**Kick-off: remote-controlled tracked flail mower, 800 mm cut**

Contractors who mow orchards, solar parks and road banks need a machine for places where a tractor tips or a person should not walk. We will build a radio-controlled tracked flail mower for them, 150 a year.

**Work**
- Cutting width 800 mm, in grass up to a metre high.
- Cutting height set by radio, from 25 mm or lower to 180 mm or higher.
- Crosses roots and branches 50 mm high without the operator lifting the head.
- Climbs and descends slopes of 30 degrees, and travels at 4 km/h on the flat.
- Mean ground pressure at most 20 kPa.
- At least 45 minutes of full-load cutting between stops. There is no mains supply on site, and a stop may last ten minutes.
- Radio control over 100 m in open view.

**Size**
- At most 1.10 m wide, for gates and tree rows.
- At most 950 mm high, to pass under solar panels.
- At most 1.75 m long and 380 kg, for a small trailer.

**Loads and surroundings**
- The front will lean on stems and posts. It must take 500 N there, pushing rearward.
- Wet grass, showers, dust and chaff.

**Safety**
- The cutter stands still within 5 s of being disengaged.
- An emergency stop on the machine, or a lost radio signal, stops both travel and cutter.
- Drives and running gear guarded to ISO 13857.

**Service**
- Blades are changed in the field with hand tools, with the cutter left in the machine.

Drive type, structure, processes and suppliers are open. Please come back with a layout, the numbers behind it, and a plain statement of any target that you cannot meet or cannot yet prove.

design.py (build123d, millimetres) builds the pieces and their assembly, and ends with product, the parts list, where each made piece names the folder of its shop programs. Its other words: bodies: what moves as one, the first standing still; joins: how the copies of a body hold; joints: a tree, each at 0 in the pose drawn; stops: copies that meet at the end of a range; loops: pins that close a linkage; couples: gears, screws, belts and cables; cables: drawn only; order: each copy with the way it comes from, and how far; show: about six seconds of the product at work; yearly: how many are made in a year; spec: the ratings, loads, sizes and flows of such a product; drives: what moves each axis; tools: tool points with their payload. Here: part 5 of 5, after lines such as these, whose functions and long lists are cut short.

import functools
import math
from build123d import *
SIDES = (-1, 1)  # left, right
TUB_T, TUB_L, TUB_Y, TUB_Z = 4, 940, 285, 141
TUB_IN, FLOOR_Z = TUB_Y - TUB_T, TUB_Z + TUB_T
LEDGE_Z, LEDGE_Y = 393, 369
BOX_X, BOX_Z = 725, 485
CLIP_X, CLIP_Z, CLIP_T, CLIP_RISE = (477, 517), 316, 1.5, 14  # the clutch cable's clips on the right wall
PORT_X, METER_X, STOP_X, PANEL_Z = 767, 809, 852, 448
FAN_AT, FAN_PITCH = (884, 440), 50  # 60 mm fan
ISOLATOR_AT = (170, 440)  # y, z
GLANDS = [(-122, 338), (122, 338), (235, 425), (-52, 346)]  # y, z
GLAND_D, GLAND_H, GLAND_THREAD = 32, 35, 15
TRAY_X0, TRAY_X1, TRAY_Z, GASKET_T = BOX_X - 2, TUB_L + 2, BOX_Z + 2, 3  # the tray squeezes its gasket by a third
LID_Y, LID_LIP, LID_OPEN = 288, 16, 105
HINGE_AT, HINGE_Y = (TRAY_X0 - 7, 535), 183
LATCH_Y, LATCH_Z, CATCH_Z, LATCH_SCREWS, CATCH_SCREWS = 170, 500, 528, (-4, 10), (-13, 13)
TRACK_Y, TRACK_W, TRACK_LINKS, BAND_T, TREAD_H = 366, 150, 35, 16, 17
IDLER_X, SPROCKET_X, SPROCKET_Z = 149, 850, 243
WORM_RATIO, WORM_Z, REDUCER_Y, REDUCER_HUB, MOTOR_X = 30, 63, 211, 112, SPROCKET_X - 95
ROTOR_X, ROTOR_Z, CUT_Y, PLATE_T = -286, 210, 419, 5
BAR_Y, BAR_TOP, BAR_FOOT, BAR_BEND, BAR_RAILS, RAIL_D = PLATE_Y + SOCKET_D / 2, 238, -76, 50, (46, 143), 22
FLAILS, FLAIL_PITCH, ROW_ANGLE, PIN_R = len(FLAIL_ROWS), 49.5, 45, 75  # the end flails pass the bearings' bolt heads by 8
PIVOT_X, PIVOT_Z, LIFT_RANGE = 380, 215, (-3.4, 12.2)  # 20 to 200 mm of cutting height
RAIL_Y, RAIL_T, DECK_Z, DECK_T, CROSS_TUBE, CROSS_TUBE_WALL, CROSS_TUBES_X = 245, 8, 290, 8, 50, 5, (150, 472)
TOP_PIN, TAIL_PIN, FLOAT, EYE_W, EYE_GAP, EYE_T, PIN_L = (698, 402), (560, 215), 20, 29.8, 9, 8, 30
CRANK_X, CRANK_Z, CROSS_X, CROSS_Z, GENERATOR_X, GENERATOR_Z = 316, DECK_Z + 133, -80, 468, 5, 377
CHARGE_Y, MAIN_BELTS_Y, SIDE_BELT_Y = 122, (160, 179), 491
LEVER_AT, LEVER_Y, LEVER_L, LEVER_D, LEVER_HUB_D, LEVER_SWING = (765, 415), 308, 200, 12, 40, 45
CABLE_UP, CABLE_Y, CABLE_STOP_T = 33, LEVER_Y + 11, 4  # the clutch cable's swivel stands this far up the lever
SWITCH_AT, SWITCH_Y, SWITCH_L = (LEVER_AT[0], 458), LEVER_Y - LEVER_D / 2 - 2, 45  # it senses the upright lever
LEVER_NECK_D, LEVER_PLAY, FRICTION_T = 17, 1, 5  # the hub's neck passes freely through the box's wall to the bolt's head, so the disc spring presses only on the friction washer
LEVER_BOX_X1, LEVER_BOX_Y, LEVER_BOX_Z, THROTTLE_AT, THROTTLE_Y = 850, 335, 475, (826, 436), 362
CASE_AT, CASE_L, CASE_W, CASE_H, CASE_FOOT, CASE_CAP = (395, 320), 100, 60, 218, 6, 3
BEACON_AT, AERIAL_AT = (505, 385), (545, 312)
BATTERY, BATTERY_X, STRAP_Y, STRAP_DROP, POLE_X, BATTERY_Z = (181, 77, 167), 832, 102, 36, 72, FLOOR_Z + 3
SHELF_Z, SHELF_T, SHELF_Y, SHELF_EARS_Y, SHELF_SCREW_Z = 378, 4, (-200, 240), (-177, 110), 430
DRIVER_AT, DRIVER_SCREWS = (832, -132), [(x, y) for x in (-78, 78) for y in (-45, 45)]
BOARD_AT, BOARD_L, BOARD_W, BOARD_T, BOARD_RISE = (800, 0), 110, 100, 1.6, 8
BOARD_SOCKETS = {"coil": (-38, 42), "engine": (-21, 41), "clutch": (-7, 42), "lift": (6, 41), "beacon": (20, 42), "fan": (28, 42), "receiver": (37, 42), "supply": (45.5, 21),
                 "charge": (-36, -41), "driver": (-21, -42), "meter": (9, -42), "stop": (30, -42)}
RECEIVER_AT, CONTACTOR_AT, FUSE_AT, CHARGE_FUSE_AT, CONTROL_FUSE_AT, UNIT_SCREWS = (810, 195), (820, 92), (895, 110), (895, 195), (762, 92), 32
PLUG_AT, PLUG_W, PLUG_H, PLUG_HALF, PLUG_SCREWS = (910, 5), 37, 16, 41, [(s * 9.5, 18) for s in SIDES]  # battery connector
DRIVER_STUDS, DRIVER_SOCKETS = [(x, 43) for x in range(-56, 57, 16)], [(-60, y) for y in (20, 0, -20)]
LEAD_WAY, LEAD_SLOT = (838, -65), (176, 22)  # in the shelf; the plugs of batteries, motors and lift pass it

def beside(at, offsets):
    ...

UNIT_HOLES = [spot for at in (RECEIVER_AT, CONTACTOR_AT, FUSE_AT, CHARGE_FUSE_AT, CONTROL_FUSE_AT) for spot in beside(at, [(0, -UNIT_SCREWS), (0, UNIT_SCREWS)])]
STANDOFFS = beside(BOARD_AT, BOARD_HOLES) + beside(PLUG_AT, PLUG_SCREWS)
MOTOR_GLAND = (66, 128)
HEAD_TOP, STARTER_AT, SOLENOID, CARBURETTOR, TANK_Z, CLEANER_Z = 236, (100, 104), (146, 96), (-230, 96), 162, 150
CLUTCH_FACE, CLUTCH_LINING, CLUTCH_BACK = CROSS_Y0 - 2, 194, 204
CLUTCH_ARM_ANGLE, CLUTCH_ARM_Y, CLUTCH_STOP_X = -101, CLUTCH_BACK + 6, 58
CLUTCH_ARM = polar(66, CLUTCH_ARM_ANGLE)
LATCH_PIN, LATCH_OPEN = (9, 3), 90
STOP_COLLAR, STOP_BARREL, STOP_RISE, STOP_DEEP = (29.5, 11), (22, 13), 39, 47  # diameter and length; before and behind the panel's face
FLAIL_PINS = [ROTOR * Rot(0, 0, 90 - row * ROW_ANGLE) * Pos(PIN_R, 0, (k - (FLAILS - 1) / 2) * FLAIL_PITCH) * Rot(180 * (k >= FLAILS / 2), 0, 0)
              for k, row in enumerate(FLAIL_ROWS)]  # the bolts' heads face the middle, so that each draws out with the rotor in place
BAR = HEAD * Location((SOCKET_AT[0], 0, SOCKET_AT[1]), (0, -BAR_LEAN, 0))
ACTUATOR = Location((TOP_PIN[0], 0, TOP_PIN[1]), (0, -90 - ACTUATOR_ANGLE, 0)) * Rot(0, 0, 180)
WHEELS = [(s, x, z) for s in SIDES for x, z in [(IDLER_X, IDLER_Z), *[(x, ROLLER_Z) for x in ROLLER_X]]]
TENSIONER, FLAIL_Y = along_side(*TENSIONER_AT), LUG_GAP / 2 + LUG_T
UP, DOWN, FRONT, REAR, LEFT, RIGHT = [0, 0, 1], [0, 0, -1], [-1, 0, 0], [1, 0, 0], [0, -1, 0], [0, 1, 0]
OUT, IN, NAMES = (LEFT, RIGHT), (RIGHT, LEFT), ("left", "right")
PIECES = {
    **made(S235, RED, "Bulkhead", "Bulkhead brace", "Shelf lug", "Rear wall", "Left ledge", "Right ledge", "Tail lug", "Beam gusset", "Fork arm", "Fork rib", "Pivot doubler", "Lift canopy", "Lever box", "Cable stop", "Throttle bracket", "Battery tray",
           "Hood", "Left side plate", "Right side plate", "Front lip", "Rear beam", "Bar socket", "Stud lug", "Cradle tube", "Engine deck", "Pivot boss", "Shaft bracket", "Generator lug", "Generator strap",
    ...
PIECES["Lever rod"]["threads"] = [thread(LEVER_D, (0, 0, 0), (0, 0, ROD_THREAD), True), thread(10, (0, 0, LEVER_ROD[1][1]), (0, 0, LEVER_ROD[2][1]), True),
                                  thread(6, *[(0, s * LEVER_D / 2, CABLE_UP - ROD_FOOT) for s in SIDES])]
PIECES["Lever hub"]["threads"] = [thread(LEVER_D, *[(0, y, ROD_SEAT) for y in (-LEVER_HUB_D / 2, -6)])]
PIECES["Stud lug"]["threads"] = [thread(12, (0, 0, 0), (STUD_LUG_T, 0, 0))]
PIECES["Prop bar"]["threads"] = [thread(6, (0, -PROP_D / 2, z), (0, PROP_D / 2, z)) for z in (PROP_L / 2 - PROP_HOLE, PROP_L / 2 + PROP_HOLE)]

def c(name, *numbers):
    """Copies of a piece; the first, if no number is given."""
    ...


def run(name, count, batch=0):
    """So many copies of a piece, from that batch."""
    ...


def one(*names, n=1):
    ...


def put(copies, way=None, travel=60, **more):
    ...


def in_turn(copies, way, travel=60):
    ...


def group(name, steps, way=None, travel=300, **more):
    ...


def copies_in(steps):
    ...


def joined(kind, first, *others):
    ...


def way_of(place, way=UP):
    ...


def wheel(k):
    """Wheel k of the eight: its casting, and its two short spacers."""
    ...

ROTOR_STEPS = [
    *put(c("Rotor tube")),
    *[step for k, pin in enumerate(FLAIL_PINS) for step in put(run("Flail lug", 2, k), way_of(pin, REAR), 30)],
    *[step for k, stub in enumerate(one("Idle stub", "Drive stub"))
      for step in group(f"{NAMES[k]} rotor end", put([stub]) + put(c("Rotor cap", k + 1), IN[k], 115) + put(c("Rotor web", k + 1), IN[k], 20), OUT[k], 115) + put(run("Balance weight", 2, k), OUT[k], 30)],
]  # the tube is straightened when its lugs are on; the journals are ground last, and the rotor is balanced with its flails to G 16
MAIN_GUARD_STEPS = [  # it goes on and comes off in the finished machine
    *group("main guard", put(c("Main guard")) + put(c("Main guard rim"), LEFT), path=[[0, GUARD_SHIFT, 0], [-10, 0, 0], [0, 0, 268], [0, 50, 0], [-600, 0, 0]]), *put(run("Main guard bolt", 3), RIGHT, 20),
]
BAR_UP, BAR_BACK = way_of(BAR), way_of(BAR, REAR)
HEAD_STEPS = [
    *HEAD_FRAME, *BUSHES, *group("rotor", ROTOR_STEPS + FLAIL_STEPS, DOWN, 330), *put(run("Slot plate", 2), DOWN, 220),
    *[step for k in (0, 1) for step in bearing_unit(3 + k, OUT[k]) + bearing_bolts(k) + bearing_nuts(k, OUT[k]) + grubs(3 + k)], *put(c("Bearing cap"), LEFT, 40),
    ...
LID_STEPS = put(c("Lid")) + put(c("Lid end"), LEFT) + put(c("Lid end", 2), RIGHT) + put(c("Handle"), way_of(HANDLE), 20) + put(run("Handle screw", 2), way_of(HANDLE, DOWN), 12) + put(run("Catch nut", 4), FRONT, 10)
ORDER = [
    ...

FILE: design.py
    *put(run("Battery strip", 2), UP, 360), *in_turn(run("Battery", 2), UP, 360), *put(run("Strap spacer", 2), UP, 360), *group("battery strap", put(c("Battery strap")) + put(c("Battery pad"), DOWN) + put(c("Battery strip", 3, 4), DOWN), UP, 360), *put(run("Strap bolt", 2), UP, 170), *put(run("Strap nut", 2), DOWN, 20),
    *group("shelf", put(c("Shelf")) + put(run("Shelf nut", 2), REAR, 10) + put(c("Long edge guard"), UP, 15) + put(run("Standoff", len(STANDOFFS)), UP, 15)
           + put(one("Motor driver", "Receiver", "Contactor", "Main fuse", "Charge fuse", "Control fuse", "Control board", "Battery socket"), UP)
           + put([*run("Unit screw", len(DRIVER_SCREWS + UNIT_HOLES)), *run("Board screw", 4), *run("Socket screw", 2)], UP, 25), UP, 120),
    *put(c("Shelf screw", 1, 2), FRONT, 15), *put(c("Shelf screw", 3, 4), UP, 15), *put([*run("Motor plug", 2), *c("Filter mat")], UP, 90), *put(c("Battery plug"), LEFT, 20),
    *put(one("Stop button body", "Stop button head"), LEFT, 30), *put(one("Charging port", "Voltage display"), LEFT, 35), *put(one("Stop button nut", "Charging port nut", "Voltage display nut"), RIGHT, 26), *put(c("Stop button contacts"), RIGHT, 15),
    *put(c("Isolator key"), FRONT, 40), *put(c("Isolator nut"), REAR, 35), *put(c("Isolator contacts"), REAR, 25), *put(c("Fan"), UP, 90), *put(run("Fan screw", 4), RIGHT, 40), *put(run("Fan nut", 4), LEFT, 10),
    *group("cable adjuster", put(c("Cable adjuster")) + put(c("Cable adjuster nut"), REAR, 20), FRONT, 20), *put(c("Cable adjuster nut", 2), REAR, 130),
    *group("clutch switch", put(c("Clutch switch")) + put(c("Clutch switch nut"), RIGHT, 25), LEFT, 30), *put(c("Clutch switch nut", 2), path=[[0, 16, 0], [120, 0, 0]]),
    *put(c("Lever hub"), path=[[0, LEVER_PLAY / 2 - FRICTION_T, 0], [-100, 0, 0]]), *put(c("Friction washer"), FRONT), *put(c("Lever bolt"), RIGHT, 85), *in_turn(one("Lever spring", "Lever nut"), LEFT, 30), *put(c("Lever rod"), UP, 70), *put(c("Lever knob"), UP, 20),
    *put(c("Cable swivel"), path=[[0, 7.5, 0], [120, 0, 0]]),
    *put(one("Throttle body", "Throttle lever"), RIGHT, 20), *put(c("Throttle bolt"), LEFT, 12),
    *group("regulator case", put(c("Regulator case")) + put(c("Regulator case foot"), DOWN, 20) + put(c("Regulator case cap"), UP, 20) + put(c("Regulator"), LEFT) + put(run("Regulator screw", 2), RIGHT, 15), UP, 250),
    *put(one("Beacon base", "Beacon lens"), UP, 100), *put(run("Ledge bolt", 4), DOWN, 15), *put(c("Aerial"), UP, 100),
    *group("tray", put(c("Tray")) + put(c("Tray end"), LEFT) + put(c("Tray end", 2), RIGHT) + put(run("Tray tab", 4), DOWN, 30) + put(run("Latch nut", 4), FRONT, 10)
           + group("lid", LID_STEPS, UP, 40) + put(run("Hinge leaf", 2) + run("Hinge flap", 2), FRONT, 30) + put(c("Tray gasket"), DOWN, 40)
           + put(run("Latch catch", 2), REAR, 20) + put(run("Catch screw", 4), REAR, 10)
           + put(run("Latch base", 2) + run("Latch lever", 2), REAR, 20) + put(run("Latch screw", 4), REAR, 15), UP, 150),
    *put(c("Thumb screw", 1, 2), FRONT, 15), *put(c("Thumb screw", 3, 4), REAR, 15),
    *put(c("Prop bar"), UP, 100), *put(c("Thumb screw", 5, 6), DOWN, 15),
    *group("cage", put(c("Hoop")) + put(run("Cage tube", 2), RIGHT) + put(c("Hoop", 2), RIGHT) + put(run("Hoop plug", 4), DOWN, 30), UP, 450), *put(run("Cage bolt", 4), DOWN, 25),
    *group("push bar", put(c("Push bar")) + in_turn(run("Push rail", 2)[::-1], way_of(BAR, DOWN), 240), BAR_UP, 100),
    *[step for n in range(1, 5) for step in group(f"clamp {n}", put(c("Clamp bolt", n)) + put(c("Clamp nut", n), way_of(BAR, FRONT), 20), BAR_BACK, 20)],
    *MAIN_GUARD_STEPS, *put(run("Track", 2), in_place="wound"), *[step for k in (0, 1) for step in in_turn(one("Sprocket washer", "Sprocket bolt", n=k + 1), OUT[k], 30)],
]


def shaft_set(k, end, *more):
    """What turns with a shaft in flange bearings k, and has these end bolts."""
    return [*c("Flange bearing ring", *k), *[grub for n in k for grub in run("Grub screw", 2, n - 1)], *c("End washer", *end), *c("End bolt", *end), *more]


ON_CRADLE = {
    "rotor": shaft_set((3, 4), (3,), *copies_in(ROTOR_STEPS), *run("Flail bush", FLAILS), *run("Flail bolt", FLAILS), *run("Flail nut", FLAILS), *c("Long key", 3), *c("Rotor pulley")),
    "cross shaft": shaft_set((5, 6), (4, 5), *one("Cross shaft", "Clutch hub", "Cross pulley"), *c("Long key", 4, 5)),
    "clutch pulley": one("Clutch pulley", "Clutch cover"),
    "crankshaft": [*one("Crankshaft", "Engine pulley"), *one("Long key", "End washer", "End bolt", n=6)],
    "generator": c("Generator rotor"), "tensioner roller": c("Tensioner roller"), "clutch arm": c("Clutch arm"),
    **{f"blade {n}": c("Blade", n) for n in range(1, 2 * FLAILS + 1)},
}
WHEEL_NAMES = [f"{side} {name}" for side in NAMES for name in ("idler", "front roller", "middle roller", "rear roller")]
BODIES = {
    "chassis": c("Tub"),
    **{f"{side} sprocket": shaft_set((n,), (n,), *one("Drive shaft", "Long key", "Short key", "Reducer wheel", "Sprocket hub", "Sprocket", "Sprocket washer", "Sprocket bolt", n=n)) for n, side in enumerate(NAMES, 1)},
    **{f"{side} motor": one("Motor rotor", "Reducer worm", n=n) for n, side in enumerate(NAMES, 1)},
    **{name: [wheel(k)[0], *run("Wheel bearing outer ring", 2, k)] for k, name in enumerate(WHEEL_NAMES)},
    "cradle": [copy for copy in copies_in(HEAD_STEPS + MAIN_GUARD_STEPS) if not any(copy in body for body in ON_CRADLE.values())] + [*c("Push bar"), *run("Push rail", 2), *run("Clamp bolt", 4), *run("Clamp nut", 4)],
    **ON_CRADLE,
    **{name: [*c(part), *one("Actuator pin", "Actuator pin washer", "Actuator pin nut", n=n)] for n, name, part in ((1, "actuator", "Actuator housing"), (2, "actuator rod", "Actuator rod"))},
    "clutch lever": one("Lever hub", "Lever rod", "Lever knob", "Cable swivel"), "throttle lever": c("Throttle lever"),
    "lid": [*copies_in(LID_STEPS), *run("Hinge flap", 2), *run("Latch catch", 2), *run("Catch screw", 4)],
    **{f"{side} latch": c("Latch lever", n) for n, side in enumerate(NAMES, 1)},
}

JOINS = [  # the welds are MIG fillets; the weld nuts in sheet are projection-welded
    *joined("weld", "Tub-1", one("Bulkhead", "Rear wall", "Left ledge", "Right ledge", "Lever box", "Battery tray"), run("Tail lug", 4), run("Track beam", 2), run("Beam gusset", 6), run("Pivot doubler", 2)),
    *[join for k in (0, 1) for join in joined("weld", f"Track beam-{k + 1}", run("Beam gusset", 3, k), c("Adjuster lug", k + 1)) + joined("weld", f"Fork bridge-{k + 1}", run("Fork arm", 2, k), c("Fork rib", k + 1))],
    *joined("weld", "Tub-1", run("Bulkhead brace", 2)), *joined("weld", "Rear wall-1", run("Shelf lug", 2)),
    *joined("weld", "Bulkhead-1", one("Lift canopy", "Lift tab"), run("Bulkhead brace", 2)), *joined("weld", "Lift canopy-1", c("Lift tab")), *joined("weld", "Lever box-1", one("Right ledge", "Cable stop", "Throttle bracket")),
    *[join for k, plate in enumerate(one("Left side plate", "Right side plate")) for join in joined("weld", plate, one("Hood", "Front lip", "Rear beam"), c("Bar socket", k + 1)) + joined("weld", f"Bar socket-{k + 1}", run("Socket nut", 2, k))],
    *joined("weld", "Right side plate-1", c("Stud lug"), run("Guard nut", 3)), *joined("weld", "Hood-1", one("Front lip", "Rear beam", "Shaft bracket", "Generator strap"), run("Cradle rail", 2), run("Cover nut", 6)),
    *joined("weld", "Rear beam-1", c("Shaft bracket"), run("Cradle rail", 2), run("Generator lug", 2)),
    *[join for n in (1, 2) for join in joined("weld", f"Cradle rail-{n}", run("Cradle tube", 2), c("Pivot boss", n)) + joined("press", f"Pivot boss-{n}", c("Pivot bush", n))],
    *joined("weld", "Engine deck-1", run("Cradle tube", 2)), *joined("weld", "Cradle tube-2", run("Rocker lug", 2)), *joined("weld", "Cradle tube-1", c("Buffer abutment"), c("Charge guard lug", 2)),
    *joined("weld", "Rear beam-1", c("Charge guard lug")), *joined("weld", "Cradle rail-2", one("Guard post", "Shaft bracket")), *joined("weld", "Buffer seat-1", c("Buffer guide")),
    *joined("weld", "Rotor tube-1", run("Rotor cap", 2), run("Rotor web", 2), run("Flail lug", 2 * FLAILS)),
    *[join for k, stub in enumerate(one("Idle stub", "Drive stub")) for join in joined("weld", stub, one("Rotor cap", "Rotor web", n=k + 1)) + joined("weld", f"Rotor cap-{k + 1}", run("Balance weight", 2, k))],
    *[join for k in (0, 1) for join in joined("weld", f"Skid-{k + 1}", run("Skid tab", 2, k), c("Skid tail tab", k + 1)) + joined("weld", f"Sprocket-{k + 1}", c("Sprocket hub", k + 1)) + joined("weld", f"Hoop-{k + 1}", run("Cage tube", 2), run("Hoop plug", 2, k))],
    *joined("weld", "Hood cover-1", run("Hood cover end", 2)), *joined("weld", "Push bar-1", run("Push rail", 2)), *joined("weld", "Shaft tube-1", c("Shaft tube flange")),
    *joined("weld", "Side guard-1", one("Side guard top rim", "Side guard bottom rim")), *joined("weld", "Side guard bottom rim-1", c("Side guard tab", 1, 2)), *joined("weld", "Side guard top rim-1", c("Side guard tab", 3)),
    *joined("weld", "Side guard gusset-1", c("Side guard top rim"), c("Side guard tab", 3)), *joined("weld", "Charge guard-1", c("Charge guard rim")),
    *joined("weld", "Main guard-1", c("Main guard rim")), *joined("weld", "Generator shroud-1", c("Generator shroud end")),
    *joined("weld", "Regulator case-1", one("Regulator case foot", "Regulator case cap")), *joined("weld", "Tray-1", run("Tray end", 2), run("Tray tab", 4), run("Hinge leaf", 2)), *joined("weld", "Lid-1", run("Lid end", 2), run("Hinge flap", 2)),
    *[join for k in range(len(WHEELS)) for join in joined("press", wheel(k)[0], run("Wheel bearing outer ring", 2, k))],
    *joined("press", "Shelf-1", run("Shelf nut", 2)), *joined("press", "Tray-1", run("Latch nut", 4)), *joined("press", "Lid-1", run("Catch nut", 4)),
    *joined("snap", "Flange bearing-3", c("Bearing cap")), *joined("snap", "Shelf-1", c("Long edge guard")),
    *joined("glue", "Bulkhead-1", run("Motor collar", 4), c("Filter mat")), *joined("glue", "Tray-1", c("Tray gasket")),
    *joined("glue", "Battery strap-1", c("Battery pad"), c("Battery strip", 3, 4)), *joined("glue", "Battery tray-1", run("Battery strip", 2)), *joined("magnet", "Right ledge-1", c("Aerial")),
]


def hinge(name, on, x, y, z, axis=RIGHT, moves=None, **more):
    return {"name": name, "type": "hinge", "on": on, "moves": moves or name, "at": [x, y, z], "axis": axis, **more}


ROD_WAY = way_of(ACTUATOR)
CLUTCH_RATIO = 0.47  # the cable hangs 33 up the lever, and 66 out on the clutch's arm; the ratio is the mean over the swing
JOINTS = [
    *[hinge(f"{side} sprocket", "chassis", SPROCKET_X, s * TRACK_Y, SPROCKET_Z, LEFT) for s, side in zip(SIDES, NAMES)],
    *[hinge(f"{side} motor", "chassis", MOTOR_X, s * REDUCER_Y, SPROCKET_Z + WORM_Z, REAR) for s, side in zip(SIDES, NAMES)],
    *[hinge(name, "chassis", x, s * TRACK_Y, z, LEFT) for name, (s, x, z) in zip(WHEEL_NAMES, WHEELS)],
    hinge("lift", "chassis", PIVOT_X, 0, PIVOT_Z, moves="cradle", range=list(LIFT_RANGE)),
    hinge("actuator swing", "chassis", TOP_PIN[0], 0, TOP_PIN[1], moves="actuator"),
    {"name": "actuator stroke", "type": "slide", "on": "actuator", "moves": "actuator rod", "at": [TAIL_PIN[0], 0, TAIL_PIN[1]], "axis": ROD_WAY, "range": [-12, 38]},
    hinge("crankshaft", "cradle", CRANK_X, 0, CRANK_Z), hinge("generator", "cradle", GENERATOR_X, 0, GENERATOR_Z), hinge("cross shaft", "cradle", CROSS_X, RAIL_Y, CROSS_Z), hinge("rotor", "cradle", ROTOR_X, 0, ROTOR_Z),
    hinge("clutch pulley", "cradle", CROSS_X, MAIN_BELTS_Y[0], CROSS_Z),
    hinge("tensioner roller", "cradle", ROTOR_X + TENSIONER[0], SIDE_BELT_Y, ROTOR_Z + TENSIONER[1]),
    *[hinge(f"blade {2 * k + n}", "rotor", *pin.position, slack=True) for k, pin in enumerate(FLAIL_PINS) for n in (1, 2)],
    hinge("clutch lever", "chassis", LEVER_AT[0], LEVER_Y, LEVER_AT[1], range=[0, LEVER_SWING], holds_by=["Friction washer-1", "Lever hub-1"]),
    hinge("clutch arm", "cradle", CROSS_X, CLUTCH_BACK, CROSS_Z, LEFT),
    hinge("throttle lever", "chassis", THROTTLE_AT[0], THROTTLE_Y, THROTTLE_AT[1], range=[-35, 35], holds_by=["Throttle body-1", "Throttle lever-1"]),
    *[hinge(f"{side} latch", "chassis", TRAY_X1 + LATCH_PIN[0], s * LATCH_Y, LATCH_Z + LATCH_PIN[1], range=[0, LATCH_OPEN], holds_by=one("Latch base", "Latch lever", n=n)) for n, s, side in zip((1, 2), SIDES, NAMES)],
    hinge("lid", "chassis", HINGE_AT[0], 0, HINGE_AT[1], LEFT, range=[0, LID_OPEN], after={"left latch": LATCH_OPEN, "right latch": LATCH_OPEN}, holds_by="hand"),
]
COUPLES = [
    *[{"follows": f"{side} motor", "drive": f"{side} sprocket", "ratio": WORM_RATIO, "between": one("Reducer worm", "Reducer wheel", n=n), "unit": True} for n, side in enumerate(NAMES, 1)],
    *[{"follows": name, "drive": f"{NAMES[k // 4]} sprocket", "between": [wheel(k)[0], f"Sprocket-{k // 4 + 1}"], "belt": f"Track-{k // 4 + 1}"} for k, name in enumerate(WHEEL_NAMES)],
    {"follows": "clutch pulley", "drive": "crankshaft", "between": one("Clutch pulley", "Engine pulley"), "belt": "Main belt-1"},
    # The lever, pulled back, turns the clutch's arm on its ball ramp, which presses the hub's lining on the pulley.
    {"follows": "cross shaft", "drive": "clutch pulley", "ratio": 1, "between": one("Clutch hub", "Clutch pulley"), "friction": True},
    {"follows": "generator", "drive": "crankshaft", "between": one("Generator rotor", "Engine pulley"), "belt": "Charge belt-1"},
    {"follows": "rotor", "drive": "cross shaft", "between": one("Rotor pulley", "Cross pulley"), "belt": "Side belt-1"},
    {"follows": "tensioner roller", "drive": "cross shaft", "between": one("Tensioner roller", "Cross pulley"), "belt": "Side belt-1", "crossed": True},
    {"follows": "clutch arm", "drive": "clutch lever", "ratio": CLUTCH_RATIO, "cable": True},
]
DRIVES = [
    # 4.1 N m through 30:1 at 76% gives 94 N m up to 1.8 km/h, and the driver allows 150 for seconds; a slope of 30 degrees takes 92, a skid turn 57; 840 degrees a second, with a weakened field, is 5 km/h
    # The driver ramps at 0.5 m/s2, so that the machine stays on its tracks when it stops downhill
    *[{"joint": f"{side} sprocket", "by": one("Motor stator", "Motor rotor", n=n), "rated": 94, "peak": 150, "speed": 840, "brake": True} for n, side in enumerate(NAMES, 1)],
    {"joint": "lift", "by": one("Actuator housing", "Actuator rod"), "rated": 800, "peak": 800, "speed": 2, "brake": True},
    # 11.8 kW at 3600 rpm; the belts, each stage good for 17 kW, turn the rotor at 3170 rpm, 50 m/s at the blades' tips; a PK belt may run on its back round 70 mm
    {"joint": "crankshaft", "by": one("Crankcase", "Crankshaft"), "rated": 31, "peak": 33, "speed": 21600},
]

# Supply: two 12 V 20 Ah batteries in series, 24 V, by their plug to the 100 A main fuse and the isolator; everything that draws current lies behind the isolator.
#   Charge: the generator's three 10 mm2 phases (44 A) feed the regulator (28 V, 54 A), which joins the battery through a 70 A fuse, ahead of the main fuse; or the socket does (5 A, isolator closed).
#   24 V drive rail: contactor, 16 mm2, to the dual driver: 2 x 27 A at rated power, which the generator covers, limited to 2 x 40 A. Each motor has three 6 mm2 phases, and one cable for its Hall sensors and brake.
#   24 V starter rail: 16 mm2, 120 A for seconds; it returns by the earth lead.
#   24 V control rail: 15 A fuse at its source, 2.5 mm2, to the control board: lift actuator (6 A) and starter solenoid behind a master relay; contactor coil, beacon, fan and voltmeter behind 3 A.
#   5 V rail: the board's converter, 0.5 A: controller and receiver. The board mixes speed and steering and sends two pulse signals to the driver.
#   The stop button feeds all relay coils: pressed, it drops the contactor, so that the brakes close, cuts lift and starter, and earths the ignition. Loss of radio and the open isolator do the same.
#   The clutch switch feeds the start relay's coil: the engine cranks only with the lever upright, the clutch out.
#   Grey leads and those to beacon, fan, socket, meter and stop button have two or more cores in one sheath; small plugs, ring terminals and ties are not drawn
def lead(d, colour, *corners, on=None):
    """A cable along corners, which are rounded to three diameters; on: the body of each corner, if it isn't the chassis."""
    points, bodies = [Vector(corner) for corner in corners], [(on or {}).get(k, "chassis") for k in range(len(corners))]
    ways = [(b - a).normalized() for a, b in zip(points, points[1:])]
    through = [(bodies[0], points[0], ways[0])]
    for body, point, a, b in zip(bodies[1:], points[1:], ways, ways[1:]):
        reach = 3.1 * d * math.tan(math.radians(a.get_angle(b)) / 2)
        through += [(body, point - a * reach, a), (body, point + b * reach, b)] if reach > 0.1 else [(body, point, a)]
    through.append((bodies[-1], points[-1], ways[-1]))
    return {"d": d, "finish": f"{colour} rubber", "through": [[body, [round(v, 1) for v in point], [round(v, 3) for v in way]] for body, point, way in through]}


def on_cradle(*numbers):
    return dict.fromkeys(numbers, "cradle")


def rising(at, z0, z1):
    return [(*at, z0), (*at, z1)]


def falling(at, z1, z0):
    return [(*at, z1), (*at, z0)]


def to_board(socket, z):
    return falling(beside(BOARD_AT, [BOARD_SOCKETS[socket]])[0], z, SHELF_Z + BOARD_RISE + BOARD_T)


def gland(k, dy, dz):
    return [(x, GLANDS[k][0] + dy, GLANDS[k][1] + dz) for x in (BOX_X - GLAND_H - 12, BOX_X + GLAND_THREAD + 12)]


STUDS, SOCKETS, STUD_Z = beside(DRIVER_AT, DRIVER_STUDS), beside(DRIVER_AT, DRIVER_SOCKETS), SHELF_Z + 44
POLE_Y, POLE_Z, SLOT_Y = BATTERY[1] / 2, BATTERY_Z + BATTERY[2] + 8, LEAD_WAY[1]
FUSE_OUT, FUSE_IN, FUSE_Z = *beside(FUSE_AT, [(-25, 0), (25, 0)]), SHELF_Z + 36
CHARGE_IN, CHARGE_OUT = beside(CHARGE_FUSE_AT, [(-25, 0), (25, 0)])
CONTROL_OUT, CONTROL_IN, CONTROL_Z = *beside(CONTROL_FUSE_AT, [(-8, 0), (8, 0)]), SHELF_Z + 32
PLUS_X, MINUS_X, PLUG_Z = PLUG_AT[0] + 8, PLUG_AT[0] - 8, SHELF_Z + BOARD_RISE + PLUG_H / 2
ISOLATOR_X, SUPPLY_AT = BOX_X + 52, beside(BOARD_AT, [BOARD_SOCKETS["supply"]])[0]
MAIN_IN, MAIN_OUT, MAIN_Z = *beside(CONTACTOR_AT, [(-15, 0), (15, 0)]), SHELF_Z + 68
SOLENOID_AT, EARTH = (CRANK_X + SOLENOID[0], CRANK_Z + SOLENOID[1]), (CRANK_X + 86, DECK_Z + 45)
REGULATOR_Y, REGULATOR_Z, TOP = CASE_AT[1] + 15, LEDGE_Z + CASE_FOOT + 48, BOX_Z - 11


def motor_leads(k):
    s, x, z = SIDES[k], MOTOR_X - MOTOR_GLAND[1], SPROCKET_Z + WORM_Z
    leads = []
    for n, (a, b) in enumerate([(-4, -4), (4, -4), (4, 4), (-4, 4)]):
        y = GLANDS[k][0] + s * a
        start = [(x + a, s * (REDUCER_Y - MOTOR_GLAND[0]), z + b), (x + a, y, z + b), *gland(k, s * a, b)]
        if n < 3:
            stud = STUDS[3 + n if k else (1, 2, 0)[n]]
            across = [(stud[0], 60, GLANDS[k][1] + b)] if k else []
            leads.append(lead(5, ("yellow", "green", "blue")[n], *start, *across, *rising((stud[0], SLOT_Y), GLANDS[k][1] + b, STUD_Z - 4), (stud[0], stud[1] + 6, STUD_Z - 4)))
        else:
            across = [(766, 50, 361)] if k else []
            leads.append(lead(5, "grey", *start, *across, *rising((757 + 9 * k, SLOT_Y), 350 + 11 * k, 442 + 8 * k), *falling(SOCKETS[k], 442 + 8 * k, STUD_Z - 2)))
    return leads


ACTUATOR_GLAND = (ACTUATOR * Pos(-46, 21, 140)).position
CLUTCH_EYE = (CROSS_X + CLUTCH_ARM[0], CLUTCH_ARM_Y, CROSS_Z + CLUTCH_ARM[1])
CABLES = [
    lead(8, "black", *[(BATTERY_X - POLE_X, s * (POLE_Y - 7), POLE_Z - 4) for s in SIDES]),  # battery to battery
    lead(8, "red", (BATTERY_X + POLE_X + 3, POLE_Y - 6, POLE_Z - 2), (PLUS_X, 0, 338), *rising((PLUS_X, SLOT_Y), 338, PLUG_Z), (PLUS_X, PLUG_AT[1] - PLUG_HALF, PLUG_Z)),  # battery to plug
    lead(8, "black", (MINUS_X, -POLE_Y - 6, POLE_Z - 2), *rising((MINUS_X, SLOT_Y), 334, PLUG_Z), (MINUS_X, PLUG_AT[1] - PLUG_HALF, PLUG_Z)),  # its return
    lead(8, "red", (PLUS_X, PLUG_AT[1] + PLUG_HALF, PLUG_Z), (PLUS_X, 58, PLUG_Z), (FUSE_IN[0], 82, FUSE_Z - 5), (FUSE_IN[0], FUSE_IN[1] - 4, FUSE_Z - 5)),  # socket to fuse
    lead(8, "red", *rising(FUSE_OUT, FUSE_Z, 444), (830, 180, ISOLATOR_AT[1]), (ISOLATOR_X, 180, ISOLATOR_AT[1])),  # fuse to isolator
    lead(8, "red", (ISOLATOR_X, 160, ISOLATOR_AT[1]), (MAIN_IN[0], 160, ISOLATOR_AT[1]), (MAIN_IN[0], MAIN_IN[1] + 4, ISOLATOR_AT[1])),  # isolator to contactor
    lead(8, "red", *rising(MAIN_OUT, MAIN_Z, TOP), *falling(STUDS[6], TOP, STUD_Z)),  # contactor to driver
    lead(8, "black", (MINUS_X, PLUG_AT[1] + PLUG_HALF, PLUG_Z), *rising((MINUS_X, 72), PLUG_Z, 450), *falling(STUDS[7], 450, STUD_Z)),  # driver to socket
    *motor_leads(0), *motor_leads(1),
    lead(8, "red", (ISOLATOR_X, 162, 430), (803, 162, 430), (803, 230, 421), *gland(2, -5, -4)[::-1], (590, 215, 430), (530, 90, 440), (SOLENOID_AT[0] + 6, 45, SOLENOID_AT[1] - 6), (SOLENOID_AT[0] + 6, -20, SOLENOID_AT[1] - 6), on=on_cradle(6, 7)),  # starter
    lead(8, "black", (BATTERY_X + POLE_X - 7, -POLE_Y, POLE_Z - 4), (877, -POLE_Y, POLE_Z - 2), (864, -42, 360), *gland(3, 5, 4)[::-1], (620, -75, 390), (520, -75, 310), (470, -50, EARTH[1]), (EARTH[0], -50, EARTH[1]), on=on_cradle(7, 8)),  # earth
    *[lead(6, "yellow", (GENERATOR_X + 50, 60 + k, GENERATOR_Z - 22), (75, 60 + k, GENERATOR_Z - 22), (106 - k, 64 + k, 300), (106 - k, 124 + k, 300), (424 - k, 124 + k, 300), *rising((424 - k, 266), 300, 412),
           *rising((424 - k, REGULATOR_Y), 412, REGULATOR_Z), on=on_cradle(0, 1, 2, 3, 4)) for k in (0, 8, 16)],  # generator
    lead(6, "red", (424, REGULATOR_Y - 11, 470), (424, 268, 470), (480, 268, 466), *gland(2, 5, -5), (CHARGE_IN[0], 240, 414), (CHARGE_IN[0], CHARGE_IN[1] + 4, FUSE_Z - 6)),  # regulator to charge fuse
    lead(6, "red", (CHARGE_OUT[0], CHARGE_OUT[1] - 4, FUSE_Z - 6), (FUSE_IN[0], FUSE_IN[1] + 4, FUSE_Z - 6)),  # charge fuse to battery
    lead(6, "black", (424, REGULATOR_Y - 11, 490), (424, 268, 490), (495, 268, 490), (495, 170, 380), (470, 50, EARTH[1]), (EARTH[0], 50, EARTH[1]), on=on_cradle(4, 5)),  # regulator to earth
    lead(6, "grey", tuple(ACTUATOR_GLAND), (ACTUATOR_GLAND.X, -62, ACTUATOR_GLAND.Z), (650, -62, 325), *gland(3, -4, -5), *rising((784, SLOT_Y + 6), 341, 440), *to_board("lift", 440), on={0: "actuator", 1: "actuator"}),  # lift
    lead(5, "grey", (SOLENOID_AT[0] - 4, -20, SOLENOID_AT[1] + 8), (SOLENOID_AT[0] - 4, 55, SOLENOID_AT[1] + 8), (530, 110, 455), (590, 222, 442), *gland(2, -5, 5), (764, 205, 470), *to_board("engine", 470), on=on_cradle(0, 1)),  # solenoid and ignition
    lead(4, "black", (BEACON_AT[0], BEACON_AT[1] - 46, LEDGE_Z + 8), (BEACON_AT[0], 270, LEDGE_Z + 8), *gland(2, 3, 7), (820, 225, 458), *to_board("beacon", 458)),  # beacon
    lead(3, "black", (AERIAL_AT[0], AERIAL_AT[1] - 26, LEDGE_Z + 4), (AERIAL_AT[0], 272, LEDGE_Z + 4), *gland(2, 8, 2), (768, 248, 425), (774, 246, SHELF_Z + 10), (774, RECEIVER_AT[1], SHELF_Z + 10), (RECEIVER_AT[0] - 18, RECEIVER_AT[1], SHELF_Z + 10)),  # aerial
    *[lead(1.6, colour, (RECEIVER_AT[0] + 18, 180, 390 + k), (852, 180, 390 + k), (852, 68, 404 + k), *[(x - k, y, z) for x, y, z in to_board("receiver", 404 + k)]) for k, colour in ((-2, "white"), (0, "red"), (2, "black"))],  # receiver
    lead(4, "grey", (SWITCH_AT[0], SWITCH_Y - SWITCH_L, SWITCH_AT[1]), (SWITCH_AT[0], 240, SWITCH_AT[1]), (793, 215, 462), *to_board("clutch", 462)),  # clutch switch
    lead(3, "black", (FAN_AT[0] - 30, TUB_IN - 14, FAN_AT[1] + 20), (828, TUB_IN - 14, FAN_AT[1] + 26), *to_board("fan", FAN_AT[1] + 26)),  # fan
    lead(4, "grey", (CONTACTOR_AT[0] - 25, 78, 414), (784, 78, 414), (770, 60, 414), *to_board("coil", 414)),  # contactor coil
    lead(6, "red", (MAIN_IN[0] - 4, MAIN_IN[1], MAIN_Z - 6), *falling(CONTROL_IN, MAIN_Z - 6, CONTROL_Z)),  # contactor to control fuse
    lead(4, "red", *rising(CONTROL_OUT, CONTROL_Z, 428), (CONTROL_OUT[0], 58, 428), (SUPPLY_AT[0], 58, 428), *[(x, y + 3, z) for x, y, z in to_board("supply", 428)]),  # control rail
    lead(4, "black", (STUDS[7][0], STUDS[7][1] + 4, STUD_Z - 4), (STUDS[7][0], -60, STUD_Z - 4), *[(x, y - 3, z) for x, y, z in to_board("supply", STUD_Z - 4)]),  # its return
    lead(4, "grey", *rising(SOCKETS[2], STUD_Z - 2, 458), (782, -110, 458), *to_board("driver", 458)),  # drive signals
    lead(5, "black", (PORT_X, 18 - TUB_Y, PANEL_Z), (PORT_X, -230, PANEL_Z), (755, -190, 468), *to_board("charge", 468)),  # charging socket
    lead(4, "black", (METER_X, 28 - TUB_Y, PANEL_Z), *to_board("meter", PANEL_Z)),  # voltmeter
    lead(4, "red", (STOP_X, STOP_DEEP - TUB_Y, PANEL_Z), (STOP_X, -200, PANEL_Z), *to_board("stop", PANEL_Z)),  # stop button

    lead(5, "black", *[(x, CABLE_Y, LEVER_AT[1] + CABLE_UP) for x in (LEVER_AT[0] - 5, BOX_X + 11, BOX_X - 50)], (620, TUB_IN - 4.5, 432), *[(x, TUB_IN - 4.5, CLIP_Z + CLIP_RISE) for x in (570, 458)],
         (425, 228, 322), (160, 228, 322), (40, *CLUTCH_EYE[1:]), CLUTCH_EYE,
         on={0: "clutch lever", **on_cradle(7, 8), 9: "clutch arm"}),  # clutch; its sheath ends at the adjuster and at the clutch's finger, but is drawn to the eyes
    lead(5, "black", (THROTTLE_AT[0] - 22, THROTTLE_Y + 5, THROTTLE_AT[1]), (700, THROTTLE_Y + 5, THROTTLE_AT[1]), (640, 300, 455), (610, 100, 500), (560, -120, 560), (450, -206, 572), (CRANK_X - 80, -206, CRANK_Z + 140), (CRANK_X - 115, -206, CRANK_Z + 140),
         on=on_cradle(5, 6, 7)),  # throttle, Bowden
]

product = {
    "name": "Remote-controlled tracked flail mower, 800 mm",
    "yearly": 150,
    "pieces": PIECES,
    "bodies": BODIES,
    "joins": JOINS,
    "joints": JOINTS,
    "loops": [{"between": ["cradle", "actuator rod"], "at": [TAIL_PIN[0], 0, TAIL_PIN[1]], "axis": RIGHT}],
    "couples": COUPLES,
    "drives": DRIVES,
    "stops": [{"joint": "clutch lever", "at": at, "between": one("Lever rod", "Lever box")} for at in (0, LEVER_SWING)] + [{"joint": "lid", "at": LID_OPEN, "between": one("Hinge flap", "Hinge leaf")}],
    "tools": [{"on": "Rotor tube-1", "at": [ROTOR_X, 0, ROTOR_Z - PIN_R - 75], "payload_kg": 0}],
    "cables": CABLES,
    "order": ORDER,
    "show": [
        {"move": {"clutch lever": LEVER_SWING}, "seconds": 0.5},
        {"move": {"lift": LIFT_RANGE[1], "left sprocket": 180, "right sprocket": -180, "crankshaft": 720}, "seconds": 2},
        {"move": {"lift": -3, "left sprocket": 360, "right sprocket": 0, "crankshaft": 1800}, "seconds": 2},
        {"move": {"lift": 0, "left sprocket": 720, "right sprocket": 360, "crankshaft": 3240}, "seconds": 2, "steady": True},
    ],
    "spec": {"size": [1560, 1018, 820], "grams": 341000, "volts": 24, "watts": 1300,
             "loads": [{"joint": "left sprocket", "newton_metres": 150}, {"on": "Push bar-1", "newtons": 500, "way": REAR, "at": list((BAR * Pos(0, 0, BAR_TOP)).position)}]},
}
